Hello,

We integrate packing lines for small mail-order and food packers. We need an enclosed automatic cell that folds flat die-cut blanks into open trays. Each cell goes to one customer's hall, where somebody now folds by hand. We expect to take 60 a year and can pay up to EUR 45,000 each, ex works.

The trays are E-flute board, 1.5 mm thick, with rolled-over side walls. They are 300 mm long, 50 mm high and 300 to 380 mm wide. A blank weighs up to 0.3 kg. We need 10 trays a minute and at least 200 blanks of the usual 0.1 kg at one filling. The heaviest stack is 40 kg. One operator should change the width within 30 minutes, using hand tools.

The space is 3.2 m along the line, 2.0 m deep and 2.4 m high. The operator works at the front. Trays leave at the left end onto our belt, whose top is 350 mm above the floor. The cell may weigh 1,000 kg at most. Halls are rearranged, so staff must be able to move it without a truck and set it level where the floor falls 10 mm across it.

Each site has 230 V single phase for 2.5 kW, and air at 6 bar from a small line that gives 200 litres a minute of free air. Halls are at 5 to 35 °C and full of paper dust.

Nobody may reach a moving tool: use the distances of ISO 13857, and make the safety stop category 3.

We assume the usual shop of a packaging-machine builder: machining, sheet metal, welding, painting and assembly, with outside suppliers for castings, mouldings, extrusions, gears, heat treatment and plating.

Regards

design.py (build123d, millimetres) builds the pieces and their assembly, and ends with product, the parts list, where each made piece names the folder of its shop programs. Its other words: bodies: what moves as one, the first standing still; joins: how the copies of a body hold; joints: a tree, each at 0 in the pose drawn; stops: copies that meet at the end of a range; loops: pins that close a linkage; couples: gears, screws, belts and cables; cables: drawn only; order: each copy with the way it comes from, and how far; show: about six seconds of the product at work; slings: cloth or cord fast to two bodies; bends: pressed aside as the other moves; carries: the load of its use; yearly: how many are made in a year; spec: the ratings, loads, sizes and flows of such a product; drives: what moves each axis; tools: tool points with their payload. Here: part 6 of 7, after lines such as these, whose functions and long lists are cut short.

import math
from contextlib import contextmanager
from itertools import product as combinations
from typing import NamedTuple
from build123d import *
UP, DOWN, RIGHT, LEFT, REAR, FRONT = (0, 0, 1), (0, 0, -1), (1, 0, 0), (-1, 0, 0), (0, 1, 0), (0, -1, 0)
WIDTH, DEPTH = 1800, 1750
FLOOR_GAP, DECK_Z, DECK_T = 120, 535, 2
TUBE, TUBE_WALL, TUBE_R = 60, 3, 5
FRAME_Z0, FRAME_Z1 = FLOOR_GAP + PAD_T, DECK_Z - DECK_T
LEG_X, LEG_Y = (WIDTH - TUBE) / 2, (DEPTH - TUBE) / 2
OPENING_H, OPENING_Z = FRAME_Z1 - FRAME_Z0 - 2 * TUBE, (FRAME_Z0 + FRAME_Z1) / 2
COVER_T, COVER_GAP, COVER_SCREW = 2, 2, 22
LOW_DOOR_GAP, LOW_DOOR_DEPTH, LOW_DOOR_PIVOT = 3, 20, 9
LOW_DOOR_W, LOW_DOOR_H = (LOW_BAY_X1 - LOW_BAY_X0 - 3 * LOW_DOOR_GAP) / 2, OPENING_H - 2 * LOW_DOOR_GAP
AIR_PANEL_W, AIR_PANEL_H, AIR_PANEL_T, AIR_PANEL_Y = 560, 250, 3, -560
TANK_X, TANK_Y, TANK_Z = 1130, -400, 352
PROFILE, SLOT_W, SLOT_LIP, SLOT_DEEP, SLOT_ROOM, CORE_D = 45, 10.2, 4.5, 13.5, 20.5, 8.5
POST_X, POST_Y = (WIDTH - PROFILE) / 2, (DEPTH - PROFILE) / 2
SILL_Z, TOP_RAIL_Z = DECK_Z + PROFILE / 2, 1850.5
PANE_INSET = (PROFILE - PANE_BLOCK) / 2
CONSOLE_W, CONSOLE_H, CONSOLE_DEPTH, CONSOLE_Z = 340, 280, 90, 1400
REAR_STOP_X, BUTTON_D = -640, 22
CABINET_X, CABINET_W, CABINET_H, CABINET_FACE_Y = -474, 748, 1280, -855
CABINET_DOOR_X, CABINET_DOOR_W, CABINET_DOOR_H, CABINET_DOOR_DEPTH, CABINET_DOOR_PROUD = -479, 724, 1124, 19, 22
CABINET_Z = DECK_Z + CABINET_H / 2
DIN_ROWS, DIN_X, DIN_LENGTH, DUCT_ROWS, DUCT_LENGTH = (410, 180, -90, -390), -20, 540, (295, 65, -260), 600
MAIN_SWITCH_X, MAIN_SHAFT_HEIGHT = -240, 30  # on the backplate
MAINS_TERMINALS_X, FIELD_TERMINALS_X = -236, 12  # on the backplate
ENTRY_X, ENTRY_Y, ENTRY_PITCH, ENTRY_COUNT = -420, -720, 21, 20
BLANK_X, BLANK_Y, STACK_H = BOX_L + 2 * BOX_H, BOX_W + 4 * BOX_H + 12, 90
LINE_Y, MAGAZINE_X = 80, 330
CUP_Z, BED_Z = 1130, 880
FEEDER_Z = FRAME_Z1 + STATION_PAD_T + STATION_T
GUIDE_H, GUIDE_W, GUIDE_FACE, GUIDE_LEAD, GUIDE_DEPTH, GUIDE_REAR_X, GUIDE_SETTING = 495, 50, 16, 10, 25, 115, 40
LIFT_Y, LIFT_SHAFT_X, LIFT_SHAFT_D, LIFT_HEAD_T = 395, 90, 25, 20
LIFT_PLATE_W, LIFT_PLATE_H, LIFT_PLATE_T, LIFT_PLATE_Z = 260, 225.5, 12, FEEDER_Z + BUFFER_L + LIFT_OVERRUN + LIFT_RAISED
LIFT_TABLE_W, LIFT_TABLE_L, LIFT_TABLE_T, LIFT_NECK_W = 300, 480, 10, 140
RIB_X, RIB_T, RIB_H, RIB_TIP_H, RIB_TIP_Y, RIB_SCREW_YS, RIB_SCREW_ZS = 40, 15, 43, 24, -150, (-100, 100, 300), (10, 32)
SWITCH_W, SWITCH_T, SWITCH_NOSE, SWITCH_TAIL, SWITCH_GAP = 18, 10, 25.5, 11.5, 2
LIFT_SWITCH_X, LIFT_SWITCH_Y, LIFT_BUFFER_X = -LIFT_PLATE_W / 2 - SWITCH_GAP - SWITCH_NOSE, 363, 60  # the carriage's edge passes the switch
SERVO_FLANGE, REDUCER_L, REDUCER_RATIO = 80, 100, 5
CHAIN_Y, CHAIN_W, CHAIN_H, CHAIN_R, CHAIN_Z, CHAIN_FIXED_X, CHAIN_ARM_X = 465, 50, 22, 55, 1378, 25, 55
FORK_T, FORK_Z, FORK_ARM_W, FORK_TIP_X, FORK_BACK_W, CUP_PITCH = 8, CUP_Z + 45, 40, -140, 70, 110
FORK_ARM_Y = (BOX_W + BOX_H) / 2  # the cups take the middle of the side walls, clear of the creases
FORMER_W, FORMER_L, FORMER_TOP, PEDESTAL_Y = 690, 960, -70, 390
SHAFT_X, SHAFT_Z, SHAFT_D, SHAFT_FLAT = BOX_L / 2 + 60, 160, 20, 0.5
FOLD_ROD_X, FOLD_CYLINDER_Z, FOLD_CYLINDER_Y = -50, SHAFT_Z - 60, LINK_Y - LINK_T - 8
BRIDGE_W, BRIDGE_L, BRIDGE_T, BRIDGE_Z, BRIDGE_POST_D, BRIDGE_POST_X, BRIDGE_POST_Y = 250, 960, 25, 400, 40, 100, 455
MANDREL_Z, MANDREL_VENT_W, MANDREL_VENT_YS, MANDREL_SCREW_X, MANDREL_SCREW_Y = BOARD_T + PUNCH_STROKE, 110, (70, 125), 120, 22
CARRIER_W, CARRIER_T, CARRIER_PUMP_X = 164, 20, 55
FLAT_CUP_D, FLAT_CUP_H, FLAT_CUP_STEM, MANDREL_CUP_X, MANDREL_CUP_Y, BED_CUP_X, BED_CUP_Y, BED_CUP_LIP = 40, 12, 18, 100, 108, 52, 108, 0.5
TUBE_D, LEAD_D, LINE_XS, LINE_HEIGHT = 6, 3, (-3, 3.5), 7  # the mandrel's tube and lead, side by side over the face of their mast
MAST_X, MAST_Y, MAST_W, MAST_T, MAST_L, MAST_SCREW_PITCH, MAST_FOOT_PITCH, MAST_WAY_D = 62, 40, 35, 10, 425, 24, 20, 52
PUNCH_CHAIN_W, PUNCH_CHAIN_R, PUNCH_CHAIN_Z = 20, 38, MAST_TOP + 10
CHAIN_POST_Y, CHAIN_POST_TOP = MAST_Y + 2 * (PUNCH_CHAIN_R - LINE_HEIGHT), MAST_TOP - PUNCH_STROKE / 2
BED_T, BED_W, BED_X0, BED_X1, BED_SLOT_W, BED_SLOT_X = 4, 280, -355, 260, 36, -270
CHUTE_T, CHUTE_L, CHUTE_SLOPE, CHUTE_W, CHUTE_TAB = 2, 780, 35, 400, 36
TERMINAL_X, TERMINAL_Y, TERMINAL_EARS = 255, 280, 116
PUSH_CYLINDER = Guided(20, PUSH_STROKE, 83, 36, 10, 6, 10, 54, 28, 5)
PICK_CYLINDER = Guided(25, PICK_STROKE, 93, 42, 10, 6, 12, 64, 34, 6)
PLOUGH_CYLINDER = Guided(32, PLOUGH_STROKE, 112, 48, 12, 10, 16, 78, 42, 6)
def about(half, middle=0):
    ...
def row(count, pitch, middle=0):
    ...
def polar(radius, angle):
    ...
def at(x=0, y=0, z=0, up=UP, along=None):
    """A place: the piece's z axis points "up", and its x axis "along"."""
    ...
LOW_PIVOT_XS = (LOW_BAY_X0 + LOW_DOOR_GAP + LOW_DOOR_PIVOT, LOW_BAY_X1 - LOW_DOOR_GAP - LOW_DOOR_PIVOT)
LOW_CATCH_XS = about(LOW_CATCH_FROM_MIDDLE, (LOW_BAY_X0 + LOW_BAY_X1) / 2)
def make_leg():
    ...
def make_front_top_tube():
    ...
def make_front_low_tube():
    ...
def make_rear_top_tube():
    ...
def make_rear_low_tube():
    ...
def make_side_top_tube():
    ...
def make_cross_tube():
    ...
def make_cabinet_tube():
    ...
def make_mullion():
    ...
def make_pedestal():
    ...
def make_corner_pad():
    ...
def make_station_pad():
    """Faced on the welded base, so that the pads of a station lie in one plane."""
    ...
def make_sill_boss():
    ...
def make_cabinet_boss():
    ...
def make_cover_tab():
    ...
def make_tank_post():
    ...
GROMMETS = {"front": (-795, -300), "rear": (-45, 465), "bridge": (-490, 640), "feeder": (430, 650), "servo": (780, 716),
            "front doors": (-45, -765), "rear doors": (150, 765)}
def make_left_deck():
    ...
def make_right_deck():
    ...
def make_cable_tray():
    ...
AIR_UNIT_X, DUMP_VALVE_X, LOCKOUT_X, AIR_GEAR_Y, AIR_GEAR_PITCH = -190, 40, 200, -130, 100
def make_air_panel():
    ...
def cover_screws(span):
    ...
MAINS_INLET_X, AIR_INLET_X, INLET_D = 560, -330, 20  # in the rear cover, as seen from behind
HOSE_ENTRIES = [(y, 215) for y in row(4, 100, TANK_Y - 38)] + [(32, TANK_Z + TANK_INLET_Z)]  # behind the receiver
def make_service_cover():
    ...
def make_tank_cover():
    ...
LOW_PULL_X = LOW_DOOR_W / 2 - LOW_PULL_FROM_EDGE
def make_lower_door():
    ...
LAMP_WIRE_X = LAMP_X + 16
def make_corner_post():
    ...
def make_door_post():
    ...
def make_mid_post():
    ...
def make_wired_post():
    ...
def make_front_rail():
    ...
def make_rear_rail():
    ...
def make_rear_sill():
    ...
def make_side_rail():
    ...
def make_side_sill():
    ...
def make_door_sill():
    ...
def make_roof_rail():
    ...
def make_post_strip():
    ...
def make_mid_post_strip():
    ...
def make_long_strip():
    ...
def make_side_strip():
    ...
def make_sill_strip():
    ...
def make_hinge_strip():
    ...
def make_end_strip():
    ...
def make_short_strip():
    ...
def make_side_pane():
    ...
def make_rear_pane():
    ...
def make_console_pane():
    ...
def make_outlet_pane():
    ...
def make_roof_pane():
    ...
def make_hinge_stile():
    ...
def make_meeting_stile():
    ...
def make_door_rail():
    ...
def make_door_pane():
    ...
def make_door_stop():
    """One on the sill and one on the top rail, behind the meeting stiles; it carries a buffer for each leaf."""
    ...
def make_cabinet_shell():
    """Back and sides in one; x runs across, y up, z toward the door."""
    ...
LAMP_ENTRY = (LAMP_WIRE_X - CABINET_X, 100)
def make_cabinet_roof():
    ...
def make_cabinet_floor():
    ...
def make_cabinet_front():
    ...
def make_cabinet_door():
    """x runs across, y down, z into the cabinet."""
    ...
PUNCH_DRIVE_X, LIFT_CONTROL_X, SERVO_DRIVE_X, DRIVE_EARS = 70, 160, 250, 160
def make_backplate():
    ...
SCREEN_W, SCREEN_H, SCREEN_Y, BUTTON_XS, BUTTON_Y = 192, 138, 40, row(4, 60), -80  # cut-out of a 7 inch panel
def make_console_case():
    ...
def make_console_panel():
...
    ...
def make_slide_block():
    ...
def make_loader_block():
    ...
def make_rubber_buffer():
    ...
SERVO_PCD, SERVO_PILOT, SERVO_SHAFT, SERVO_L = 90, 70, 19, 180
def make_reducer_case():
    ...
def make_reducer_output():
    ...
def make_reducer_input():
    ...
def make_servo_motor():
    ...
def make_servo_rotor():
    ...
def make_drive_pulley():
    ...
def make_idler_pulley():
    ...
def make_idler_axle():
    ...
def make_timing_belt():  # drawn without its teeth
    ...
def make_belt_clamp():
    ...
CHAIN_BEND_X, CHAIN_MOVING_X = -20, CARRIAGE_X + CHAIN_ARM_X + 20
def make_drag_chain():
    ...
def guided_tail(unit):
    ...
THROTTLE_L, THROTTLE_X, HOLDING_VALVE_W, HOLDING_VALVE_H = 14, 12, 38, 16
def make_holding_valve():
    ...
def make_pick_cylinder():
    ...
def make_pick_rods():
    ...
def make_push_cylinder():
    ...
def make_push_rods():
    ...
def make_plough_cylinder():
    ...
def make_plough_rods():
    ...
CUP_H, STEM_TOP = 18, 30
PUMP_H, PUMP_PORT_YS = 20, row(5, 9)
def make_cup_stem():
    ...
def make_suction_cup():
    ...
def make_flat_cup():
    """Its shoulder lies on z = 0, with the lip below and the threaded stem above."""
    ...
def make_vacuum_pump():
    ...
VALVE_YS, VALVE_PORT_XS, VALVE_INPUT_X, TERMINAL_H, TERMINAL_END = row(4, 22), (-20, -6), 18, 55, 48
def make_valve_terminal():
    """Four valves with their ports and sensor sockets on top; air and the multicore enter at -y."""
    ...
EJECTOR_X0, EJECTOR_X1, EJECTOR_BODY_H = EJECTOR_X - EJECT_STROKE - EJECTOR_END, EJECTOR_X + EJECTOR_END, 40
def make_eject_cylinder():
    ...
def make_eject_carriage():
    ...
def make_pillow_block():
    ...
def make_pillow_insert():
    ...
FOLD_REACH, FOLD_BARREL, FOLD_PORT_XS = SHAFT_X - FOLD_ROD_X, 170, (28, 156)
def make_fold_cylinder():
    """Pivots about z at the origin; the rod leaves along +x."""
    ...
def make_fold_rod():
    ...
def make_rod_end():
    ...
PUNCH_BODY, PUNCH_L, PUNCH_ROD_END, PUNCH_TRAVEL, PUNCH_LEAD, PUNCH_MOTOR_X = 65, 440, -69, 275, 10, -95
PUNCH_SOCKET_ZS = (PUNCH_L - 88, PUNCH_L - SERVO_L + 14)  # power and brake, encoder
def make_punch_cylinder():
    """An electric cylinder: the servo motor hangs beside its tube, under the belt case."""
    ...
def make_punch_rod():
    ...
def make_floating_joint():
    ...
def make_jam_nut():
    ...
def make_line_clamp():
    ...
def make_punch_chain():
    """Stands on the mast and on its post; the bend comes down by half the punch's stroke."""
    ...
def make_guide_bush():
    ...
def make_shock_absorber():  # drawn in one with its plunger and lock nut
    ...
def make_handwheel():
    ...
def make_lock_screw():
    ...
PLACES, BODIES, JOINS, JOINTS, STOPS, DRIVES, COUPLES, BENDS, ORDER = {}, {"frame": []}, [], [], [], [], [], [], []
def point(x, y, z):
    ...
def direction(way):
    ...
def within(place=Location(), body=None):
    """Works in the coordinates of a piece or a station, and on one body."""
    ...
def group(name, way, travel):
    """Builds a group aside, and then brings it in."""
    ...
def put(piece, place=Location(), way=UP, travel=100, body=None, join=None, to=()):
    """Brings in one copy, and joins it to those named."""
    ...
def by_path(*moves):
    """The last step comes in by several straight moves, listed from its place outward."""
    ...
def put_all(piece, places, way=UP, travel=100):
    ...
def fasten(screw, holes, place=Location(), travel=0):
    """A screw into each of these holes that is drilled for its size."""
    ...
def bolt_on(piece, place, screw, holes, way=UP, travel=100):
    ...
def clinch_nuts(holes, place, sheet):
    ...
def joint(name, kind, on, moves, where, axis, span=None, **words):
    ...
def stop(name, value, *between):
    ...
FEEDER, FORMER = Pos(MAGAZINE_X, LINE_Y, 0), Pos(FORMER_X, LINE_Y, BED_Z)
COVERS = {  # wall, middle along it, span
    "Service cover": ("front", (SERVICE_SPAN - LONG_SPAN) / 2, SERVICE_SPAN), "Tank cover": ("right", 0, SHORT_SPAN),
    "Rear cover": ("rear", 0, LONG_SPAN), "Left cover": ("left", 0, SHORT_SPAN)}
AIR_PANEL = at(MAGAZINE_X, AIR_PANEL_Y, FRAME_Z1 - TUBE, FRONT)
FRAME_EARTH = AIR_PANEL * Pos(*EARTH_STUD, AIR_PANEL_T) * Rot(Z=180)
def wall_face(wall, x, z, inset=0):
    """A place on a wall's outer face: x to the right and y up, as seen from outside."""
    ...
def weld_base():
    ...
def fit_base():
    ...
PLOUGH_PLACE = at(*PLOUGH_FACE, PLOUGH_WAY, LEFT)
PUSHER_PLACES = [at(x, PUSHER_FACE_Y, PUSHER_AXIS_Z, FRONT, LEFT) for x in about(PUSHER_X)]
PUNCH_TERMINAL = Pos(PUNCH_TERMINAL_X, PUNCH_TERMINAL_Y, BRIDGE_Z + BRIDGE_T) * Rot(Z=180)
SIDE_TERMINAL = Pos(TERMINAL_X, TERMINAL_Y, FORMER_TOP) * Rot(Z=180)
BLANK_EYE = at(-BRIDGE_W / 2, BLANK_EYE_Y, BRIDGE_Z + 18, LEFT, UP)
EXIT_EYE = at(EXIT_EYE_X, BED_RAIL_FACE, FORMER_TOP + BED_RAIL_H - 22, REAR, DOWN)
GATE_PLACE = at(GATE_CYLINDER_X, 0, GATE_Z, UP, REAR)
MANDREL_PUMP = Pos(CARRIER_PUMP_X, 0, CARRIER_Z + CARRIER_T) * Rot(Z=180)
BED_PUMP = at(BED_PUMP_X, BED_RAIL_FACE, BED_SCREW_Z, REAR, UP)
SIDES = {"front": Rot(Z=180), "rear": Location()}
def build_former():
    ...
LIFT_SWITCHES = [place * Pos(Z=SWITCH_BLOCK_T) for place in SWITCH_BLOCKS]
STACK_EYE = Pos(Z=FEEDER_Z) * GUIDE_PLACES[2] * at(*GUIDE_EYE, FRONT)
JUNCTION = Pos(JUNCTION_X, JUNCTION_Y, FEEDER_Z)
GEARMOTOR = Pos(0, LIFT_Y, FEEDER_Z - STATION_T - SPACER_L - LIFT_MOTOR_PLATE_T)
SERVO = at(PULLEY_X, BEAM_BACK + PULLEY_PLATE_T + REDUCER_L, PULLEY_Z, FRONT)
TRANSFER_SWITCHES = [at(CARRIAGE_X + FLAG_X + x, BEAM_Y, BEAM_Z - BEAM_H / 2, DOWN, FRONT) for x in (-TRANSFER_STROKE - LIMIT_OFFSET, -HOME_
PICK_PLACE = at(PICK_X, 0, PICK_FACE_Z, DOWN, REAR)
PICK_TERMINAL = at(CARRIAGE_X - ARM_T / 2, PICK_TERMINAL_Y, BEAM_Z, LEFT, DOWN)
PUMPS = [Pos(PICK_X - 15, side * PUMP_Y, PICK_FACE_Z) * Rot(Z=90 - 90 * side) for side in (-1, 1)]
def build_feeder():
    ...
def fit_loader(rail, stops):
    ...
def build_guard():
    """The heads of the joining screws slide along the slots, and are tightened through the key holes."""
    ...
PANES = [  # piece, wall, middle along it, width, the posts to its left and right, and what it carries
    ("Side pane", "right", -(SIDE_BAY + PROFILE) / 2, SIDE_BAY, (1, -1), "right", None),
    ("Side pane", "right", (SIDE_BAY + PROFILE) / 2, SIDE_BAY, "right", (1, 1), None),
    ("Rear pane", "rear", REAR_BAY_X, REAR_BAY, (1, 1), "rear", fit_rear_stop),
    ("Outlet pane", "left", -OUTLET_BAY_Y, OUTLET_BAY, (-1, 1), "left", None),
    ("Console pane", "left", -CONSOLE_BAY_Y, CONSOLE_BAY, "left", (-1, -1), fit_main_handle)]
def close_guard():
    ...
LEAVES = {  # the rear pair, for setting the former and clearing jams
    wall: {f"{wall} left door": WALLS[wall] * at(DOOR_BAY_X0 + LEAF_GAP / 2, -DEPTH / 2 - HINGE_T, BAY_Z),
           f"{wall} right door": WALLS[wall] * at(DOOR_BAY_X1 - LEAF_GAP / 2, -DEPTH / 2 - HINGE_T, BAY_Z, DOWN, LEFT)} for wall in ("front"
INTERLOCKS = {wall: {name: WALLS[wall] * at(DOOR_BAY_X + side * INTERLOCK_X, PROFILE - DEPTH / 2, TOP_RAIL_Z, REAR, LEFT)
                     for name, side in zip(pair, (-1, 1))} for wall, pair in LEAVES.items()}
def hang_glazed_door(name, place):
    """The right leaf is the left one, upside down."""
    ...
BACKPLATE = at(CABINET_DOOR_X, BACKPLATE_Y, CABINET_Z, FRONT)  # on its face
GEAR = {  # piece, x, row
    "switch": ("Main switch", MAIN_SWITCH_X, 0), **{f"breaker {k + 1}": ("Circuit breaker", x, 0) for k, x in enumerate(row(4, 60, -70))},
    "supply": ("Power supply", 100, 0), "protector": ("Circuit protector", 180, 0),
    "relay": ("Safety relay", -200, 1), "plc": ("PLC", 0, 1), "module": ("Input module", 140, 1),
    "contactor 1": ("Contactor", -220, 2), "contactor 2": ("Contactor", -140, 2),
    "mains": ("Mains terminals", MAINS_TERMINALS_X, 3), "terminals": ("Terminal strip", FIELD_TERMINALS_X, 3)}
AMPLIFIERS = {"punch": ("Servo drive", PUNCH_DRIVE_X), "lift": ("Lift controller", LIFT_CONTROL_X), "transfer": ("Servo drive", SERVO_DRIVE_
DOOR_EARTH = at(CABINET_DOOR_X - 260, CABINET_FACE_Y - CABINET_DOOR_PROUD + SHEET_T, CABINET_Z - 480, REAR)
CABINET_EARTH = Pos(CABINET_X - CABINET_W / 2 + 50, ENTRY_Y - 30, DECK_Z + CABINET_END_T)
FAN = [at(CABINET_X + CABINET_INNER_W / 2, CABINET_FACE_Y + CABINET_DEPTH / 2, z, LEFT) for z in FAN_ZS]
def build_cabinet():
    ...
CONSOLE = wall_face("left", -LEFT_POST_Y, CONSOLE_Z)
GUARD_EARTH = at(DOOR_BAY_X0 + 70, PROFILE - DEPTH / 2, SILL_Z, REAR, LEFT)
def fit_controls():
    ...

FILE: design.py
def close_base():
    for name, x, way, catch_x in zip(("left lower door", "right lower door"), LOW_PIVOT_XS, (RIGHT, LEFT), LOW_CATCH_XS):
        y = LOW_DOOR_PIVOT - DEPTH / 2
        catch = bolt_on("Magnetic catch", Pos(catch_x, -LEG_Y, FRAME_Z1 - TUBE), "Cap screw M4x10", CATCH_HOLES, FRONT)
        put("Pivot washer", Pos(x, y, FRAME_Z0 + TUBE), FRONT)
        place = at(x + way[0] * (LOW_DOOR_W / 2 - LOW_DOOR_PIVOT), -DEPTH / 2, OPENING_Z, REAR, way)
        with group(name, FRONT, 60), within(body=name):
            door = put("Lower door", place)
            put("Lower pull", place * at(LOW_PULL_X, 0, 0, DOWN), FRONT, 40, join="snap", to=door)
        for side in (-1, 1):
            put("Door pivot", at(x, y, OPENING_Z + side * (OPENING_H / 2 - DOOR_PIVOT[1]), (0, 0, -side)), (0, 0, -side), 30)
        joint(name, "hinge", "frame", name, (x, y, OPENING_Z), (0, 0, -way[0]), (0, 110))
        stop(name, 0, door, catch)
        stop(name, 110, door, "Mullion-1" if way == RIGHT else "Leg-2")
    for piece, (wall, x, span) in COVERS.items():
        with within(wall_face(wall, x, OPENING_Z, COVER_T)):
            if piece == "Rear cover":
                with group("rear cover", UP, 60):
                    put(piece)
                    put_all("Inlet gland", [Pos(x, 0, COVER_T) for x in (MAINS_INLET_X, AIR_INLET_X)])
                    put_all("Gland nut", [Pos(x, 0, -5) for x in (MAINS_INLET_X, AIR_INLET_X)], DOWN)
            else:
                put(piece)
            fasten("Button screw M5x8", cover_screws(span))
            if piece == "Tank cover":
                for y, z in HOSE_ENTRIES:
                    put("Small grommet", Pos(y, z - OPENING_Z), join="snap", to="Tank cover-1")
    with within(TANK):
        with group("receiver", RIGHT, 100):
            put("Air receiver")
            for piece, port in (*[("Hose elbow", port) for port in TANK_PORTS], *zip(("Inlet elbow", "Pressure gauge", "Relief valve", "Drain cock"), TANK_END_PORTS)):
                with within(port):
                    put(piece, travel=40)
        fasten("Cap screw M8x20", TANK_HOLES)
        by_path((32, 0, 0), (0, 0, 350))


def fit_outlet():
    floor, stay = Pos(Z=-BED_T - CHUTE_T), at(*STAY_BEND, LEFT, UP)
    with group("outlet", LEFT, 200):
        chute = put("Chute", floor)
        clinch_nuts(CHUTE_HOLES, floor, chute)
        put("Outlet hood", HOOD.location, -sloping(CHUTE_SLOPE)[1], 100, join="weld", to=chute)
        put("Chute stay", stay, sloping(CHUTE_SLOPE)[1], 60, join="weld", to=chute)
    fasten("Countersunk screw M4x8", CHUTE_SCREWS, Pos(Z=-BED_T), 300)
    fasten("Cap screw M8x16", STAY_HOLES, stay)


TANK = Pos(TANK_X, TANK_Y, TANK_Z)
weld_base()
fit_base()
with within(FORMER):
    build_former()
with within(FEEDER):
    LOADER_WAY = build_feeder()
build_guard()
build_cabinet()
close_guard()
close_base()
with within(FORMER):
    fit_outlet()
with within(FEEDER):
    put("Blank stack", Pos(Z=LIFT_PLATE_Z + RIB_H + LIFT_TABLE_T), FRONT, 1300, "lift", "rests", "Lift table-1")
    fit_loader(*LOADER_WAY)
for pair in LEAVES.values():
    for leaf in pair.items():
        hang_glazed_door(*leaf)
fit_controls()


# Supplies:
#   230 V 2.5 kW (11 A): rear gland > mains terminals > L and N only: main switch, 20 A > contactor 1 > contactor 2, in series > breakers 1 to 3 of 10 A > the three drives.
#   Main switch > breaker 4 > power supply.
#   Earth, never switched: the mains cable's third core lands on the bridged earth terminals. From them one wire each goes to the studs on frame,
#   cabinet and cabinet door, the lug on the guard, the three drives, the power supply, and the field cables' earth terminals.
#   24 V 10 A (6 A with every coil, lock and brake on): power supply > circuit protector, eight channels of 2 A:
#   safety relay and door locks; PLC, module and screen; sensors; valves, two channels; each servo brake; fan and lamp.
#   Air 6 bar: rear gland > service unit > 12 mm tube > receiver > four 16 mm hoses > lockout valve > dump valve with soft start > four valve terminals.
# Loads:
#   Transfer and punch servos, each 5 A and 15 A peak: servo drive > motor cable 4 x 1.5 with a pair for the brake, from the drive's brake output;
#   encoder: its own shielded cable to the drive. The punch's drive stops on the force of a double blank.
#   Lift motor, 1 A: lift controller > motor cable 4 x 0.75; its brake: the controller's brake output > cable 2 x 0.75.
#   Valve coils and the reed switches of ten cylinders: PLC > a multicore to each valve terminal > two tubes and a lead to each cylinder.
#   Vacuum generators and their switches: the fork's two on the carriage's terminal; the mandrel's and the bed's, the gate and two eyes on the bridge's.
#   Two lift switches, three transfer switches, stack eye: junction box > multicore > input module.
#   Touch screen and buttons: console cable > PLC. Lamp: three PLC outputs. Fan: 24 V terminals.
#   The field cables bring about 105 cores to the 160 terminals.
# Safety stop, category 3:
#   Two stop buttons and four door switches: two channels each to the safety relay. It has both servo drives brake to rest (0.1 s),
#   then takes their two torque-off inputs and drops both contactors and both halves of the dump valve; it watches the contactors'
#   mirror contacts and the valve's spools. The three motor brakes close by their springs, and holding valves keep the pick head and the ploughs up.
#   The doors are locked by springs, and the relay frees them 2 s after the stop. Without power, a key frees each through the roof.
CABLES = []
AIR, POWER, SIGNAL, EARTH, SERVO_ORANGE = "#2f7fd6 plastic", "black rubber", "grey plastic", "#8fbf26 plastic", "#e8791a plastic"
MULTICORE_D, FEED_D = 8, 8
TRAY_Z, UNDER_DECK_Z = FRAME_Z0 + 20, FRAME_Z1 - TUBE - 20
LANES = row(ENTRY_COUNT, ENTRY_PITCH, ENTRY_X)


class Socket(NamedTuple):
    """Where a cable ends, and the way that it leaves."""
    at: Vector
    out: Vector
    body: str


def socket(place, x, y, z, out, body="frame"):
    mouth = place * at(x, y, z, out, UP if abs(out[2]) < 0.99 else RIGHT)
    return Socket(mouth.position, mouth.z_axis.direction, body)


def to(x=None, y=None, z=None):
    return x, y, z


def lay(d, finish, start, end, *moves, free=False):
    """A cable by straight moves with round corners; a name among the moves is the body that carries those after it; a free one ends in a loose bow."""
    radius, body = 4 * d, start.body
    corners = [(start.at, body), (start.at + start.out * radius, body)]
    for move in moves:
        if isinstance(move, str):
            body = move
        else:
            corners.append((Vector(*[old if new is None else new for old, new in zip(corners[-1][0], move)]), body))
    if not free:
        corners += [(end.at + end.out * max(radius, (corners[-1][0] - end.at).dot(end.out)), end.body), (end.at, end.body)]
    path = corners[:1]
    for (here, body), (ahead, _) in zip(corners[1:], corners[2:]):
        if (here - path[-1][0]).cross(ahead - here).length > 1:
            path.append((here, body))
    path.append(corners[-1])
    legs = [b - a for (a, _), (b, _) in zip(path, path[1:])]
    through = [(start.body, start.at, start.out)]
    for k, ((corner, body), before, after) in enumerate(zip(path[1:], legs, legs[1:])):
        room = min(before.length * (0.5 if k else 1), after.length * (0.5 if k < len(legs) - 2 else 1)) - 0.5
        reach = min(radius * max(math.tan(math.radians(before.get_angle(after)) / 2), 0.5), room)
        through += [(body, corner + way * side * reach, way) for side, way in ((-1, before.normalized()), (1, after.normalized()))]
    if free:
        through.append((path[-1][1], path[-1][0], legs[-1].normalized()))
    through.append((end.body, end.at, -end.out))
    CABLES.append({"d": d, "finish": finish, "through": [[body, point(*place), direction(way)] for body, place, way in through]})


def valve_sockets(terminal, valve, body="frame"):
    """Two air ports and the sensor socket."""
    return [socket(terminal, x, VALVE_YS[valve], TERMINAL_H, UP, body) for x in (*VALVE_PORT_XS, VALVE_INPUT_X)]


def guided_sockets(unit, place, body, held=False):
    tail, y = guided_tail(unit), -HOLDING_VALVE_W / 2 if held else -5
    return [socket(place, x, y, tail - 8, FRONT, body) for x in about(THROTTLE_X)] + [socket(place, 0, 3 - unit.thick / 2, tail + 12, FRONT, body)]


def pump_sockets(place, body):
    """The air inlet, the socket of the vacuum switch, and four outlets."""
    inlet, *outlets = [socket(place, 0, y, PUMP_H + 6, UP, body) for y in PUMP_PORT_YS]
    return inlet, socket(place, 0, 5 - PUMP_PITCH / 2, PUMP_H - 3, FRONT, body), outlets


def connect(cylinder, valve, moves, free=False):
    """Two tubes and the lead of the reed switches; moves gives the way for each, by its offset from the first."""
    for offset, d, finish, start, end in zip((0, 8, 16), (TUBE_D, TUBE_D, LEAD_D), (AIR, AIR, POWER), cylinder, valve):
        lay(d, finish, start, end, *moves(offset), free=free)

def wire_former():
    for side, turn in SIDES.items():
        with within(turn):
            slide = f"{side} width"
            for k, (place, z) in enumerate(zip(PUSHER_PLACES, (122, 98))):
                connect(guided_sockets(PUSH_CYLINDER, place, slide), valve_sockets(SIDE_TERMINAL, k), lambda o: [to(z=z + o), to(x=150)], True)
            connect(guided_sockets(PLOUGH_CYLINDER, PLOUGH_PLACE, slide, True), valve_sockets(SIDE_TERMINAL, 2), lambda o: [to(x=200)], True)
    nose = [socket(Pos(Z=FORMER_TOP), EJECTOR_X1 + x, y, z, RIGHT) for x, y, z in ((THROTTLE_L, -THROTTLE_X, 25), (THROTTLE_L, THROTTLE_X, 25), (0, 0, 10))]
    connect(nose, valve_sockets(SIDE_TERMINAL, 3), lambda o: [to(x=330), to(z=25 + o), to(y=TERMINAL_Y - VALVE_YS[3])])
    barrel = at(SHAFT_X, FOLD_CYLINDER_Y, FOLD_CYLINDER_Z, FRONT, LEFT)
    ports = [socket(barrel, x, 15 + THROTTLE_L, 0, REAR, "fold cylinder") for x in FOLD_PORT_XS] + [socket(barrel, 90, 17.5, 0, REAR, "fold cylinder")]
    connect(ports, valve_sockets(SIDES["front"] * SIDE_TERMINAL, 3), lambda o: ["frame", to(z=-112 + o), to(y=-160 - o), to(x=-275 + 1.5 * o), to(z=25)])
    top, behind = BRIDGE_Z + BRIDGE_T, FORMER_L / 2 + 15
    above = top + TERMINAL_H + 45
    eyes, bed, gate, mandrel = [valve_sockets(PUNCH_TERMINAL, k) for k in range(4)]
    connect(guided_sockets(PUSH_CYLINDER, GATE_PLACE, "frame"), gate, lambda o: [to(x=-118 - o), to(y=behind), to(z=above + 24 + o)])
    lay(LEAD_D, POWER, socket(BLANK_EYE, 12, 0, EYE_T / 2, RIGHT), eyes[2], to(z=above - 20))
    lay(LEAD_D, POWER, socket(EXIT_EYE, 12, 0, EYE_T / 2, RIGHT), eyes[2], to(y=150), to(z=-105), to(x=-142), to(y=behind), to(z=above - 10))
    inlet, switch, outlets = pump_sockets(BED_PUMP, "frame")
    lay(TUBE_D, AIR, inlet, bed[0], to(y=170), to(z=-125), to(x=-102), to(y=behind), to(z=above + 10))
    lay(LEAD_D, POWER, switch, bed[2], to(y=180), to(z=-135), to(x=-110), to(y=behind), to(z=above))
    for k, ((x, y, _), outlet) in enumerate(zip(BED_CUPS, outlets)):
        stem = socket(Location(), x, y, BED_CUP_Z - FLAT_CUP_STEM, DOWN)
        lay(4, AIR, stem, outlet, to(z=-100 - 5 * k), to(y=140 + 5 * k), to(x=outlet.at.X), to(z=BED_SCREW_Z))
    inlet, switch, outlets = pump_sockets(MANDREL_PUMP, "punch")
    bend = [to(y=(MAST_Y + CHAIN_POST_Y) / 2 - dy, z=PUNCH_CHAIN_Z + dz) for angle in row(4, 45, 90) for dy, dz in [polar(PUNCH_CHAIN_R / math.cos(math.radians(22.5)), angle)]]
    for d, finish, start, end, x in zip((TUBE_D, LEAD_D), (AIR, POWER), (inlet, switch), mandrel[::2], LINE_XS):  # up the mast, through the chain and down its post
        lay(d, finish, start, end, to(z=inlet.at.Z + 24), to(MAST_X + x, MAST_Y - LINE_HEIGHT, inlet.at.Z + 55), "frame", *bend, to(z=end.at.Z + 30 + x))
    for k, ((x, y, _), outlet) in enumerate(zip(sorted(both_sides(MANDREL_CUPS), key=lambda p: -p[1]), outlets)):  # they keep low under the roll-over panels
        stem = socket(Pos(Z=MANDREL_Z), x, y, MANDREL_CUP_Z + FLAT_CUP_STEM, UP, "punch")
        lay(4, AIR, stem, outlet, to(y=math.copysign(33, y)), to(z=outlet.at.Z + 20), *([to(x=CARRIER_PUMP_X - 25)] if x < 0 else []))


def wire_feeder():
    ports = [socket(JUNCTION, x, 0, JUNCTION_H, UP) for x in JUNCTION_PORT_XS]
    tails = [socket(place, -SWITCH_TAIL, 0, SWITCH_T / 2, LEFT) for place in LIFT_SWITCHES + TRANSFER_SWITCHES]
    for k in (0, 1):
        lay(LEAD_D, POWER, tails[k], ports[k], to(x=LIFT_SWITCH_X - 28 - 8 * k), to(z=FEEDER_Z + 55 + 8 * k))
    lay(LEAD_D, POWER, socket(STACK_EYE, 12, 0, EYE_T / 2, RIGHT), ports[2], to(y=BLANK_Y / 2 + GUIDE_DEPTH + GUIDE_SETTING + 10), to(x=ports[2].at.X), to(z=FEEDER_Z + 75))
    for k, tail in enumerate(tails[2:]):
        lay(LEAD_D, POWER, tail, ports[3 + k], to(y=JUNCTION_Y - 8 + 8 * k), to(x=ports[3 + k].at.X), to(z=FEEDER_Z + 150), to(y=JUNCTION_Y, z=FEEDER_Z + 80))
    connect(guided_sockets(PICK_CYLINDER, PICK_PLACE, "transfer", True), valve_sockets(PICK_TERMINAL, 3, "transfer"), lambda o: [to(x=205 - o)])
    for valve, side, pump in zip((2, 1), (-1, 1), PUMPS):
        inlet, switch, outlets = pump_sockets(pump, "pick")
        for k, (outlet, x) in enumerate(zip(outlets, row(3, CUP_PITCH))):
            stem = socket(Pos(Z=FORK_Z), x, side * FORK_ARM_Y, STEM_TOP, UP, "pick")
            lay(4, AIR, outlet, stem, to(z=PICK_FACE_Z + 60 - 6 * k), to(x=165, y=side * (FORK_ARM_Y - 10 + 5 * k)))
        air, _, sensor = valve_sockets(PICK_TERMINAL, valve, "transfer")
        for d, finish, start, end in ((TUBE_D, AIR, air, inlet), (LEAD_D, POWER, sensor, switch)):
            lay(d, finish, start, end, to(x=170), to(z=PICK_FACE_Z + 95), free=True)


def in_cabinet(x, y, z, out):
    return socket(BACKPLATE, x, y, z, out)


def strip_terminal(x, side=-1):
    return in_cabinet(x - CABINET_DOOR_X, DIN_ROWS[3] + side * DIN_UNITS["Terminal strip"][1] / 2, 26, (0, side, 0))


MAINS_WAYS = row(DIN_UNITS["Mains terminals"][3], 8, MAINS_TERMINALS_X)  # L, N, and six of earth


def mains_terminal(way, side=-1):
    return strip_terminal(CABINET_DOOR_X + MAINS_WAYS[way], side)


def home(d, finish, start, lane, *moves, tray=True, end=None):
    """To the cabinet: under the deck, along the tray and up through the entry plate."""
    x = LANES[lane]
    moves += (to(x=x), to(z=TRAY_Z)) if tray else (to(x=x),)
    rise = [to(y=ENTRY_Y), to(z=DECK_Z + 60)]
    if end is None:
        end = strip_terminal(x)
        rise.append(to(y=end.at.Y, z=DECK_Z + 150))
    lay(d, finish, start, end, *moves, *rise)


def terminal_entries(place, body="frame"):
    """Air and multicore."""
    return [socket(place, x, -TERMINAL_END - 12, 17, FRONT, body) for x in about(18)]


def wire_machine():
    under = to(z=UNDER_DECK_Z)
    dump, lockout, service = [AIR_PANEL * Pos(x, AIR_GEAR_Y, AIR_PANEL_T) for x in (DUMP_VALVE_X, LOCKOUT_X, AIR_UNIT_X)]

    def in_chain(k):
        y, low = LINE_Y + CHAIN_Y - 10 + 20 * k, CHAIN_Z + CHAIN_H / 2
        bend = [to(x=MAGAZINE_X + CHAIN_BEND_X + dx, z=low + CHAIN_R + dz) for angle in row(4, 45, 180) for dx, dz in [polar(CHAIN_R / math.cos(math.radians(22.5)), angle)]]
        return [to(y=LINE_Y + 290 + 12 * k), to(z=low + 2 * CHAIN_R), to(x=MAGAZINE_X + CHAIN_MOVING_X + 45 + 12 * k), to(y=y), "frame",
                *bend, to(x=GROMMETS["feeder"][0] - 6 + 12 * k), to(y=GROMMETS["feeder"][1] - 12 + 12 * k)]

    def on_former(name, k):
        x, y = GROMMETS[name]
        return [to(y=y - 8 + 16 * k), to(x=x)] if name != "bridge" else [to(x=x - 8 + 16 * k, y=y)]

    stations = ((FORMER * SIDES["front"] * SIDE_TERMINAL, "frame", lambda k: on_former("front", k), 2), (FORMER * SIDE_TERMINAL, "frame", lambda k: on_former("rear", k), 8),
                (FORMER * PUNCH_TERMINAL, "frame", lambda k: on_former("bridge", k), 1), (FEEDER * PICK_TERMINAL, "transfer", in_chain, 9))
    for k, (place, body, way, lane) in enumerate(stations):
        air, multicore = terminal_entries(place, body)
        outlet = socket(dump, DUMP_PORT_XS[k], 57, AIR_PORT_Z, REAR)
        lay(FEED_D, AIR, air, outlet, *way(0), to(z=UNDER_DECK_Z - 5), to(x=-130 - 12 * k), to(y=outlet.at.Y - 70 - 12 * k), to(x=outlet.at.X))
        home(MULTICORE_D, SIGNAL, multicore, lane, *way(1), to(z=UNDER_DECK_Z - 20))
    home(6, SIGNAL, socket(FEEDER * JUNCTION, 0, 15, 14, REAR), 13, to(y=GROMMETS["feeder"][1] + 14), to(x=GROMMETS["feeder"][0]), under)
    home(MULTICORE_D, SIGNAL, socket(CONSOLE, 0, 0, CONSOLE_DEPTH + COVER_T - 30, DOWN), 4, to(x=GROMMETS["front"][0] - 15), to(z=DECK_Z + 200), to(y=GROMMETS["front"][1], z=DECK_Z + 60), under)
    for x in BUTTON_XS:
        lay(LEAD_D, SIGNAL, socket(CONSOLE, x, BUTTON_Y, CONSOLE_DEPTH - 48, DOWN), socket(CONSOLE, x / 3, 0, CONSOLE_DEPTH + COVER_T - 30, DOWN))
    button, (x, y) = wall_face("rear", REAR_STOP_X, CONSOLE_Z, PANE_INSET), GROMMETS["servo"]
    home(6, SIGNAL, socket(button, 0, -18, -33, FRONT), 16, to(z=DECK_Z + 60), to(x=x - 18), to(y=y), under)
    for wall, lane, side in (("front", 12, -1), ("rear", 17, 1)):  # the two switches of a pair are in series
        (first, second), (x, y) = INTERLOCKS[wall].values(), GROMMETS[f"{wall} doors"]
        lay(5, SIGNAL, socket(second, 40, -45, 22, RIGHT), socket(first, -40, -45, 22, LEFT))
        home(5, SIGNAL, socket(first, 40, -45, 5, RIGHT), lane, to(y=side * (POST_Y - 50)), to(x=side * 45), to(z=DECK_Z + 150),
             to(x, y + side * 16, DECK_Z + 50), under, tray=wall == "rear")
    x, y = GROMMETS["front doors"]
    for way, lug, moves in ((7, socket(GUARD_EARTH, 24, 0, CONTACT_WASHER[2] + 3.5, RIGHT), [to(x=x + 14), to(y=y), to(z=UNDER_DECK_Z - 25)]),
                            (6, socket(FRAME_EARTH, 24, 0, STUD_FLANGE + 3.5, RIGHT), [])):
        end = mains_terminal(way)
        lay(4, EARTH, lug, end, *moves, to(x=LANES[way]), to(y=ENTRY_Y), to(z=DECK_Z + 60 + 8 * way), to(y=ENTRY_Y - 25), to(x=end.at.X), to(y=end.at.Y))
    end = mains_terminal(5)
    lay(4, EARTH, socket(CABINET_EARTH, 24, 0, STUD_FLANGE + 3.5, RIGHT), end, to(x=end.at.X), to(z=DECK_Z + 130), to(y=end.at.Y))
    for lane, x in zip((3, 5), about(20)):
        home(5, SIGNAL, socket(dump, x, 0, 100, UP), lane, to(y=ENTRY_Y + 40 - 5 * lane), tray=False)

    def drive_terminal(lane):
        return in_cabinet(LANES[lane] - CABINET_DOOR_X, DIN_ROWS[2] - DRIVE_EARS / 2 + 8, BACKPLATE.position.Y - ENTRY_Y, FRONT)

    for lane, d, z in ((14, 8, -110), (15, 6, -135)):
        home(d, POWER, socket(FEEDER * GEARMOTOR, 0, 72, z, REAR), lane, to(y=LINE_Y + LIFT_Y + 120), end=drive_terminal(lane))
    for k, (d, finish, y, z) in enumerate(((10, SERVO_ORANGE, -52, -88), (7, "#3f9b52 plastic", -45, 14 - SERVO_L))):
        home(d, finish, socket(FEEDER * SERVO, 0, y, z, FRONT), 18 + k, to(z=DECK_Z + 300), to(y=GROMMETS["servo"][1] - 18 + 36 * k, z=DECK_Z + 100),
             to(z=UNDER_DECK_Z - 40), end=drive_terminal(18 + k))
        plug, (x, y) = socket(FORMER, PUNCH_MOTOR_X - SERVO_FLANGE / 2 - 12, 0, BRIDGE_Z + BRIDGE_T + PUNCH_SOCKET_ZS[k], LEFT), GROMMETS["bridge"]
        home(d, finish, plug, 10 + k, to(x=plug.at.X - 45), to(y=y + 16 - 32 * k), to(z=BED_Z), to(x=x, z=DECK_Z + 120), to(z=UNDER_DECK_Z - 40), end=drive_terminal(10 + k))

    mains, air = [socket(wall_face("rear", x, OPENING_Z), 0, 0, 24, DOWN) for x in (MAINS_INLET_X, AIR_INLET_X)]
    end = mains_terminal(1)  # its three cores take the first three ways
    lay(11, POWER, mains, end, to(y=DEPTH / 2 - 130), to(x=LANES[0], z=TRAY_Z), to(y=ENTRY_Y), to(z=DECK_Z + 75), to(x=end.at.X, y=end.at.Y))
    lay(SUPPLY_D, AIR, air, socket(service, -24, -39, AIR_PORT_Z, FRONT), to(y=DEPTH / 2 - 130), to(x=MAGAZINE_X + AIR_UNIT_X - 24, z=TRAY_Z + 45))
    elbows = [socket(TANK * port, ELBOW_LEG, 0, ELBOW_RISE, RIGHT) for port in TANK_PORTS + TANK_END_PORTS[:1]]
    outlet = socket(service, 43, 18, 50, RIGHT)
    lay(SUPPLY_D, AIR, elbows[4], outlet, to(x=720), to(y=ENTRY_Y - 45), to(x=outlet.at.X + 70, z=outlet.at.Z))
    outlet, inlet = socket(lockout, -44, 0, AIR_PORT_Z, LEFT), socket(dump, 44, 0, AIR_PORT_Z, RIGHT)
    CABLES.append({"d": HOSE_D, "finish": POWER, "through": [["frame", point(*end.at), direction(outlet.out)] for end in (outlet, inlet)]})
    for k, elbow in enumerate(elbows[:4]):  # each swings under the receiver
        inlet = socket(lockout, DUMP_PORT_XS[3 - k], -57, AIR_PORT_Z, FRONT)
        y, z = HOSE_ENTRIES[k]
        lay(HOSE_D, POWER, Socket(Vector(WIDTH / 2 + 15, y, z), Vector(LEFT), "frame"), inlet, to(x=800), to(x=inlet.at.X + (0 if k else 150), z=TRAY_Z + 45))
        swing = [((TANK_X + dx, elbow.at.Y + (y - elbow.at.Y) * share, TANK_Z + dz), Vector(dz, 0, -dx).normalized())
                 for out, angle, share in ((203, -50, 0.1), (189, -90, 0.5), (188, -112, 0.8)) for dx, dz in [polar(out, angle)]]
        CABLES[-1]["through"][:0] = [["frame", point(*place), direction(way)] for place, way in [(elbow.at, elbow.out), *swing]]

    lamp = Socket(Vector(LAMP_WIRE_X, -POST_Y, TOP_RAIL_Z + PROFILE / 2), Vector(DOWN), "frame")
    roof = DECK_Z + CABINET_H
    lay(3.5, SIGNAL, lamp, strip_terminal(LAMP_WIRE_X, 1), to(z=roof + 4), to(y=-POST_Y + 40), to(y=-POST_Y + 70, z=roof + 22), to(y=CABINET_FACE_Y + LAMP_ENTRY[1]), to(z=CABINET_Z - 330))
    lay(LEAD_D, POWER, socket(FAN[0], 0, -60, 20, FRONT), strip_terminal(-270, 1), to(z=CABINET_Z - 330), to(x=-270))
    lay(4, EARTH, mains_terminal(4), socket(DOOR_EARTH, 24, 0, STUD_FLANGE + 3.5, RIGHT, "cabinet door"), to(z=DECK_Z + 50), to(x=-600), free=True)


MAINS_WIRES = [  # each a pair, L and N; from and to: gear and x on the backplate; x of the riser between two ducts
    (("switch", -240), ("breaker 4", 20), None), (("breaker 4", 20), ("supply", 80), None),
    (("switch", -220), ("contactor 1", -220), -240), (("contactor 1", -220), ("contactor 2", -140), None),
    (("breaker 1", -160), ("contactor 2", -140), -140), (("breaker 1", -160), ("breaker 2", -100), None), (("breaker 2", -100), ("breaker 3", -40), None),
    (("breaker 1", -160), ("punch", 60), -120), (("breaker 2", -100), ("lift", 160), -100), (("breaker 3", -40), ("transfer", 240), 220)]
EARTH_WIRES = [
    (("supply", 80), ("mains", -240), -280), (("punch", 80), ("mains", -240), None), (("lift", 140), ("mains", -220), None), (("transfer", 260), ("mains", -220), None)]
CONTROL_WIRES = [
    (("supply", 120), ("protector", 160), None), (("supply", 100), ("terminals", -60), 200), (("protector", 200), ("terminals", -40), 200),
    (("protector", 160), ("relay", -200), None), (("protector", 180), ("plc", 60), None), (("protector", 180), ("module", 160), None),
    (("supply", 100), ("relay", -220), None), (("supply", 100), ("plc", 20), None), (("supply", 100), ("module", 140), None),  # 0 V
    (("relay", -220), ("contactor 1", -240), None), (("relay", -200), ("contactor 2", -160), None),  # coils
    (("relay", -200), ("contactor 1", -200), None), (("relay", -180), ("contactor 2", -120), None),  # mirror contacts
    (("relay", -180), ("punch", 80), None), (("relay", -180), ("transfer", 260), None),  # braked stop and torque off
    (("relay", -180), ("plc", -80), None), (("relay", -220), ("terminals", -180), -280),
    (("plc", 40), ("punch", 80), None), (("plc", 60), ("lift", 180), None), (("plc", 80), ("transfer", 260), None),
    (("plc", 0), ("terminals", 0), 20), (("module", 120), ("terminals", 60), 120)]


def wire_backplate():
    gear = {name: (k, DIN_UNITS[piece][1] / 2) for name, (piece, _, k) in GEAR.items()} | dict.fromkeys(AMPLIFIERS, (2, DRIVE_EARS / 2 - 8))
    for n, ((a, xa), (b, xb), riser) in enumerate(MAINS_WIRES + EARTH_WIRES + CONTROL_WIRES):
        (row_a, half_a), (row_b, half_b), z = gear[a], gear[b], 16 + 4 * (n % 7)
        first, last = (DUCT_ROWS[row_a], DUCT_ROWS[max(row_b - 1, row_a)])
        side = 1 if last > DIN_ROWS[row_b] else -1
        start, end = socket(Location(), xa, DIN_ROWS[row_a] - half_a, z, FRONT), socket(Location(), xb, DIN_ROWS[row_b] + side * half_b, z, (0, side, 0))
        finish = POWER if n < len(MAINS_WIRES) else EARTH if b == "mains" else "#2848a8 plastic"
        lay(LEAD_D, finish, start, end, to(y=first), *([to(x=riser), to(y=last)] if riser else []))
    width, height = DIN_UNITS["Main switch"][:2]
    above = DIN_ROWS[3] + gear["mains"][1]
    for k, finish in enumerate(("#7a4a26 plastic", "#6fb1e6 plastic")):  # L and N pass beside the ducts and under the switch's shaft
        start = socket(Location(), MAINS_WAYS[k], above, 16, REAR)
        end = socket(Location(), about(width / 4, MAIN_SWITCH_X)[1 - k], DIN_ROWS[0] + height / 2, 16, REAR)
        lay(4, finish, start, end, to(y=above + 20 + 8 * k), to(x=8 * k - DUCT_LENGTH / 2 - 20), to(y=end.at.Y + 28 - 8 * k))
    lay(LEAD_D, EARTH, socket(Location(), MAINS_WAYS[7], above, 26, REAR), socket(Location(), MAINS_WAYS[7] + 25, above, 26, REAR))


with within(FORMER):
    wire_former()
with within(FEEDER):
    wire_feeder()
with within(BACKPLATE):
    wire_backplate()
wire_machine()


def copies(piece, shape):
    return [place * shape for place in PLACES[piece]]


if __name__ == "__main__":
    assembly = Compound(children=[
        *copies("Leg", make_leg()),  # Leg
        *copies("Front top tube", make_front_top_tube()),  # Front top tube
        *copies("Front low tube", make_front_low_tube()),  # Front low tube
        *copies("Side top tube", make_side_top_tube()),  # Side top tube
        *copies("Cross tube", make_cross_tube()),  # Cross tube
        *copies("Rear top tube", make_rear_top_tube()),  # Rear top tube
        *copies("Rear low tube", make_rear_low_tube()),  # Rear low tube
        *copies("Mullion", make_mullion()),  # Mullion
        *copies("Cabinet tube", make_cabinet_tube()),  # Cabinet tube
        *copies("Sill boss", make_sill_boss()),  # Sill boss
        *copies("Cabinet boss", make_cabinet_boss()),  # Cabinet boss
        *copies("Corner pad", make_corner_pad()),  # Corner pad
        *copies("Cover tab", make_cover_tab()),  # Cover tab
        *copies("Tank post", make_tank_post()),  # Tank post
        *copies("Cable tray", make_cable_tray()),  # Cable tray
        *copies("Air panel", make_air_panel()),  # Air panel
        *copies("Earth stud", make_earth_stud()),  # Earth stud
        *copies("Left deck", make_left_deck()),  # Left deck
        *copies("Right deck", make_right_deck()),  # Right deck
        *copies("Station pad", make_station_pad()),  # Station pad
        *copies("Pedestal", make_pedestal()),  # Pedestal
        *copies("Dowel", make_dowel()),  # Dowel
        *copies("Diamond pin", make_diamond_pin()),  # Diamond pin
        *copies("Small dowel", make_small_dowel()),  # Small dowel
        *copies("Castor head", make_castor_head()),  # Castor head
        *copies("Castor fork", make_castor_fork()),  # Castor fork
        *copies("Castor wheel", make_castor_wheel()),  # Castor wheel
        *copies("Levelling foot", make_levelling_foot()),  # Levelling foot
        *copies("Grommet", make_grommet()),  # Grommet
        *copies("Air service unit", make_air_service_unit()),  # Air service unit
        *copies("Dump valve", make_dump_valve()),  # Dump valve
        *copies("Lockout valve", make_lockout_valve()),  # Lockout valve
        *copies("Ring terminal", make_ring_terminal()),  # Ring terminal
        *copies("Contact washer", make_contact_washer()),  # Contact washer
        *copies("Former plate", make_former_plate()),  # Former plate
        *copies("Eject cylinder", make_eject_cylinder()),  # Eject cylinder
        *copies("Eject carriage", make_eject_carriage()),  # Eject carriage
        *copies("Paddle", make_paddle()),  # Paddle
        *copies("Bed rail", make_bed_rail()),  # Bed rail
        *copies("Photo eye", make_photo_eye()),  # Photo eye
        *copies("Gate bracket", make_gate_bracket()),  # Gate bracket
        *copies("Gate", make_gate()),  # Gate
        *copies("Cup bracket", make_cup_bracket()),  # Cup bracket
        *copies("Flat cup", make_flat_cup()),  # Flat cup
        *copies("Rail riser", make_rail_riser()),  # Rail riser
        *copies("Slide rail", make_slide_rail()),  # Slide rail
        *copies("Slide block", make_slide_block()),  # Slide block
        *copies("Slide table", make_slide_table()),  # Slide table
        *copies("Width nut", make_width_nut()),  # Width nut
        *copies("Width screw", make_width_screw()),  # Width screw
        *copies("Stop washer", make_stop_washer()),  # Stop washer
        *copies("Thrust collar", make_thrust_collar()),  # Thrust collar
        *copies("Plough stand", make_plough_stand()),  # Plough stand
        *copies("Plough cylinder", make_plough_cylinder()),  # Plough cylinder
        *copies("Plough rods", make_plough_rods()),  # Plough rods
        *copies("Holding valve", make_holding_valve()),  # Holding valve
        *copies("Plough", make_plough()),  # Plough
        *copies("Left roller arm", make_left_roller_arm()),  # Left roller arm
        *copies("Roller bearing inner", make_roller_bearing_inner()),  # Roller bearing inner
        *copies("Roller bearing outer", make_roller_bearing_outer()),  # Roller bearing outer
        *copies("Roller", make_roller()),  # Roller
        *copies("Ledge", make_ledge()),  # Ledge
        *copies("Right roller arm", make_right_roller_arm()),  # Right roller arm
        *copies("Side guide", make_side_guide()),  # Side guide
        *copies("Push cylinder", make_push_cylinder()),  # Push cylinder
        *copies("Push rods", make_push_rods()),  # Push rods
        *copies("Pusher", make_pusher()),  # Pusher
        *copies("Width block", make_width_block()),  # Width block
        *copies("Screw bush", make_screw_bush()),  # Screw bush
        *copies("Lock screw", make_lock_screw()),  # Lock screw
        *copies("Handwheel", make_handwheel()),  # Handwheel
        *copies("Valve terminal", make_valve_terminal()),  # Valve terminal
        *copies("Bed", make_bed()),  # Bed
        *copies("End post", make_end_post()),  # End post
        *copies("End guide", make_end_guide()),  # End guide
        *copies("Bearing stand", make_bearing_stand()),  # Bearing stand
        *copies("Folding shaft", make_folding_shaft()),  # Folding shaft
        *copies("Folding iron", make_folding_iron()),  # Folding iron
        *copies("Ear finger", make_ear_finger()),  # Ear finger
        *copies("Pillow block", make_pillow_block()),  # Pillow block
        *copies("Pillow insert", make_pillow_insert()),  # Pillow insert
        *copies("Crank", make_crank()),  # Crank
        *copies("Fold link", make_fold_link()),  # Fold link
        *copies("Link bush", make_link_bush()),  # Link bush
        *copies("Crank pin", make_crank_pin()),  # Crank pin
        *copies("Pivot post", make_pivot_post()),  # Pivot post
        *copies("Fold cylinder", make_fold_cylinder()),  # Fold cylinder

        *copies("Fold rod", make_fold_rod()),  # Fold rod
        *copies("Rod end", make_rod_end()),  # Rod end
        *copies("Cylinder pin", make_cylinder_pin()),  # Cylinder pin
        *copies("Bridge post", make_bridge_post()),  # Bridge post
        *copies("Bridge", make_bridge()),  # Bridge
        *copies("Punch cylinder", make_punch_cylinder()),  # Punch cylinder
        *copies("Punch rod", make_punch_rod()),  # Punch rod
        *copies("Guide bush", make_guide_bush()),  # Guide bush
        *copies("Shock absorber", make_shock_absorber()),  # Shock absorber
        *copies("Mandrel", make_mandrel()),  # Mandrel
        *copies("Mandrel carrier", make_mandrel_carrier()),  # Mandrel carrier
        *copies("Guide rod", make_guide_rod()),  # Guide rod
        *copies("Floating joint", make_floating_joint()),  # Floating joint
        *copies("Jam nut", make_jam_nut()),  # Jam nut
        *copies("Line mast", make_line_mast()),  # Line mast
        *copies("Chain post", make_chain_post()),  # Chain post
        *copies("Line clamp", make_line_clamp()),  # Line clamp
        *copies("Punch chain", make_punch_chain()),  # Punch chain
        *copies("Feeder plate", make_feeder_plate()),  # Feeder plate
        *copies("Loader rail", make_loader_rail()),  # Loader rail
        *copies("Loader block", make_loader_block()),  # Loader block
        *copies("Skid", make_skid()),  # Skid
        *copies("Loader", make_loader()),  # Loader
        *copies("Loader grip", make_loader_grip()),  # Loader grip
        *copies("Screw support", make_screw_support()),  # Screw support
        *copies("Screw support rings", make_screw_support_rings()),  # Screw support rings
        *copies("Motor spacer", make_motor_spacer()),  # Motor spacer
        *copies("Proximity switch", make_proximity_switch()),  # Proximity switch
        *copies("Switch block", make_switch_block()),  # Switch block
        *copies("Rubber buffer", make_rubber_buffer()),  # Rubber buffer
        *copies("Lift shaft", make_lift_shaft()),  # Lift shaft
        *copies("Lift carriage", make_lift_carriage()),  # Lift carriage
        *copies("Lift rib", make_lift_rib()),  # Lift rib
        *copies("Lift bush", make_lift_bush()),  # Lift bush
        *copies("Nut block", make_nut_block()),  # Nut block
        *copies("Ball nut", make_ball_nut()),  # Ball nut
        *copies("Ball screw", make_ball_screw()),  # Ball screw
        *copies("Lift table", make_lift_table()),  # Lift table
        *copies("Lift head", make_lift_head()),  # Lift head
        *copies("Lift bearing inner", make_lift_bearing_inner()),  # Lift bearing inner
        *copies("Lift bearing outer", make_lift_bearing_outer()),  # Lift bearing outer
        *copies("Lift coupling", make_lift_coupling()),  # Lift coupling
        *copies("Lift motor plate", make_lift_motor_plate()),  # Lift motor plate
        *copies("Lift gearmotor", make_lift_gearmotor()),  # Lift gearmotor
        *copies("Lift gearmotor shaft", make_lift_gearmotor_shaft()),  # Lift gearmotor shaft
        *copies("Guide foot", make_guide_foot()),  # Guide foot
        *copies("Magazine guide", make_magazine_guide()),  # Magazine guide
        *copies("Loader guide", make_loader_guide()),  # Loader guide
        *copies("Separator", make_separator()),  # Separator
        *copies("Junction box", make_junction_box()),  # Junction box
        *copies("Column", make_column()),  # Column
        *copies("Beam", make_beam()),  # Beam
        *copies("Nut bar", make_nut_bar()),  # Nut bar
        *copies("Transfer rail", make_transfer_rail()),  # Transfer rail
        *copies("Transfer block", make_transfer_block()),  # Transfer block
        *copies("Slot nut", make_slot_nut()),  # Slot nut
        *copies("Buffer block", make_buffer_block()),  # Buffer block
        *copies("Joining plate", make_joining_plate()),  # Joining plate
        *copies("Servo plate", make_servo_plate()),  # Servo plate
        *copies("Reducer case", make_reducer_case()),  # Reducer case
        *copies("Reducer output", make_reducer_output()),  # Reducer output
        *copies("Reducer input", make_reducer_input()),  # Reducer input
        *copies("Servo motor", make_servo_motor()),  # Servo motor
        *copies("Servo rotor", make_servo_rotor()),  # Servo rotor
        *copies("Drive pulley", make_drive_pulley()),  # Drive pulley
        *copies("Idler plate", make_idler_plate()),  # Idler plate
        *copies("Idler axle", make_idler_axle()),  # Idler axle
        *copies("Idler pulley", make_idler_pulley()),  # Idler pulley
        *copies("Carriage", make_carriage()),  # Carriage
        *copies("Pick arm", make_pick_arm()),  # Pick arm
        *copies("Belt arm", make_belt_arm()),  # Belt arm
        *copies("Switch flag", make_switch_flag()),  # Switch flag
        *copies("Pick cylinder", make_pick_cylinder()),  # Pick cylinder
        *copies("Pick rods", make_pick_rods()),  # Pick rods
        *copies("Cup fork", make_cup_fork()),  # Cup fork
        *copies("Fork arm", make_fork_arm()),  # Fork arm
        *copies("Cup stem", make_cup_stem()),  # Cup stem
        *copies("Cup nut", make_cup_nut()),  # Cup nut
        *copies("Suction cup", make_suction_cup()),  # Suction cup
        *copies("Vacuum pump", make_vacuum_pump()),  # Vacuum pump
        *copies("Timing belt", make_timing_belt()),  # Timing belt
        *copies("Belt clamp", make_belt_clamp()),  # Belt clamp
        *copies("Chain arm", make_chain_arm()),  # Chain arm
        *copies("Chain tray", make_chain_tray()),  # Chain tray
        *copies("Drag chain", make_drag_chain()),  # Drag chain
        *copies("Roof rail", make_roof_rail()),  # Roof rail
        *copies("Front rail", make_front_rail()),  # Front rail
        *copies("Door post", make_door_post()),  # Door post
        *copies("Cable bush", make_cable_bush()),  # Cable bush
        *copies("Door sill", make_door_sill()),  # Door sill
        *copies("Interlock switch", make_interlock_switch()),  # Interlock switch
        *copies("Door stop", make_door_stop()),  # Door stop
        *copies("Door buffer", make_door_buffer()),  # Door buffer
        *copies("Strike", make_strike()),  # Strike
        *copies("Mid post", make_mid_post()),  # Mid post
        *copies("Rear rail", make_rear_rail()),  # Rear rail
        *copies("Rear sill", make_rear_sill()),  # Rear sill
        *copies("Corner post", make_corner_post()),  # Corner post
        *copies("Side rail", make_side_rail()),  # Side rail
        *copies("Side sill", make_side_sill()),  # Side sill
        *copies("Wired post", make_wired_post()),  # Wired post
        *copies("Post cap", make_post_cap()),  # Post cap
        *copies("Cabinet shell", make_cabinet_shell()),  # Cabinet shell
        *copies("Weld standoff", make_weld_standoff()),  # Weld standoff
        *copies("Cabinet floor", make_cabinet_floor()),  # Cabinet floor
        *copies("Cabinet roof", make_cabinet_roof()),  # Cabinet roof
        *copies("Cabinet front", make_cabinet_front()),  # Cabinet front
        *copies("Cabinet hinge pin", make_cabinet_hinge_pin()),  # Cabinet hinge pin
        *copies("Small grommet", make_small_grommet()),  # Small grommet
        *copies("Filter fan", make_filter_fan()),  # Filter fan
        *copies("Outlet filter", make_outlet_filter()),  # Outlet filter
        *copies("Entry plate", make_entry_plate()),  # Entry plate
        *copies("Backplate", make_backplate()),  # Backplate
        *copies("DIN rail", make_din_rail()),  # DIN rail
        *copies("Short DIN rail", make_short_din_rail()),  # Short DIN rail
        *copies("Wiring duct", make_wiring_duct()),  # Wiring duct
        *copies("Main switch", make_main_switch()),  # Main switch
        *copies("Circuit breaker", make_circuit_breaker()),  # Circuit breaker
        *copies("Power supply", make_power_supply()),  # Power supply
        *copies("Circuit protector", make_circuit_protector()),  # Circuit protector
        *copies("Safety relay", make_safety_relay()),  # Safety relay
        *copies("PLC", make_plc()),  # PLC
        *copies("Input module", make_input_module()),  # Input module
        *copies("Contactor", make_contactor()),  # Contactor
        *copies("Terminal strip", make_terminal_strip()),  # Terminal strip
        *copies("Mains terminals", make_mains_terminals()),  # Mains terminals
        *copies("Servo drive", make_servo_drive()),  # Servo drive
        *copies("Lift controller", make_lift_controller()),  # Lift controller
        *copies("Cabinet door", make_cabinet_door()),  # Cabinet door
        *copies("Cabinet hinge socket", make_cabinet_hinge_socket()),  # Cabinet hinge socket
        *copies("Door seal", make_door_seal()),  # Door seal
        *copies("Lock barrel", make_lock_barrel()),  # Lock barrel
        *copies("Lock plug", make_lock_plug()),  # Lock plug
        *copies("Lock nut", make_lock_nut()),  # Lock nut
        *copies("Lock cam", make_lock_cam()),  # Lock cam
        *copies("Latch case", make_latch_case()),  # Latch case
        *copies("Latch lever", make_latch_lever()),  # Latch lever
        *copies("Latch button", make_latch_button()),  # Latch button
        *copies("Latch cam", make_latch_cam()),  # Latch cam
        *copies("Pane block", make_pane_block()),  # Pane block
        *copies("Side pane", make_side_pane()),  # Side pane
        *copies("Rear pane", make_rear_pane()),  # Rear pane
        *copies("Stop button", make_stop_button()),  # Stop button
        *copies("Contact block", make_contact_block()),  # Contact block
        *copies("Outlet pane", make_outlet_pane()),  # Outlet pane
        *copies("Console pane", make_console_pane()),  # Console pane
        *copies("Main switch plate", make_main_switch_plate()),  # Main switch plate
        *copies("Main switch handle", make_main_switch_handle()),  # Main switch handle
        *copies("Chute", make_chute()),  # Chute
        *copies("Outlet hood", make_outlet_hood()),  # Outlet hood
        *copies("Chute stay", make_chute_stay()),  # Chute stay
        *copies("Roof pane", make_roof_pane()),  # Roof pane
        *copies("Long strip", make_long_strip()),  # Long strip
        *copies("Sill strip", make_sill_strip()),  # Sill strip
        *copies("Post strip", make_post_strip()),  # Post strip
        *copies("Side strip", make_side_strip()),  # Side strip
        *copies("Mid post strip", make_mid_post_strip()),  # Mid post strip
        *copies("Hinge strip", make_hinge_strip()),  # Hinge strip
        *copies("End strip", make_end_strip()),  # End strip
        *copies("Short strip", make_short_strip()),  # Short strip
        *copies("Signal lamp", make_signal_lamp()),  # Signal lamp
        *copies("Blank stack", make_blank_stack()),  # Blank stack
        *copies("Hinge stile", make_hinge_stile()),  # Hinge stile
        *copies("Door rail", make_door_rail()),  # Door rail
        *copies("Door pane", make_door_pane()),  # Door pane
        *copies("Meeting stile", make_meeting_stile()),  # Meeting stile
        *copies("Door pull", make_door_pull()),  # Door pull
        *copies("Interlock actuator", make_interlock_actuator()),  # Interlock actuator
        *copies("Hinge post leaf", make_hinge_post_leaf()),  # Hinge post leaf
        *copies("Hinge door leaf", make_hinge_door_leaf()),  # Hinge door leaf
        *copies("Console case", make_console_case()),  # Console case
        *copies("Console panel", make_console_panel()),  # Console panel
        *copies("Touch screen", make_touch_screen()),  # Touch screen
        *copies("Push button", make_push_button()),  # Push button
        *copies("Magnetic catch", make_magnetic_catch()),  # Magnetic catch
        *copies("Pivot washer", make_pivot_washer()),  # Pivot washer
        *copies("Lower door", make_lower_door()),  # Lower door
        *copies("Lower pull", make_lower_pull()),  # Lower pull
        *copies("Door pivot", make_door_pivot()),  # Door pivot
        *copies("Service cover", make_service_cover()),  # Service cover
        *copies("Tank cover", make_tank_cover()),  # Tank cover
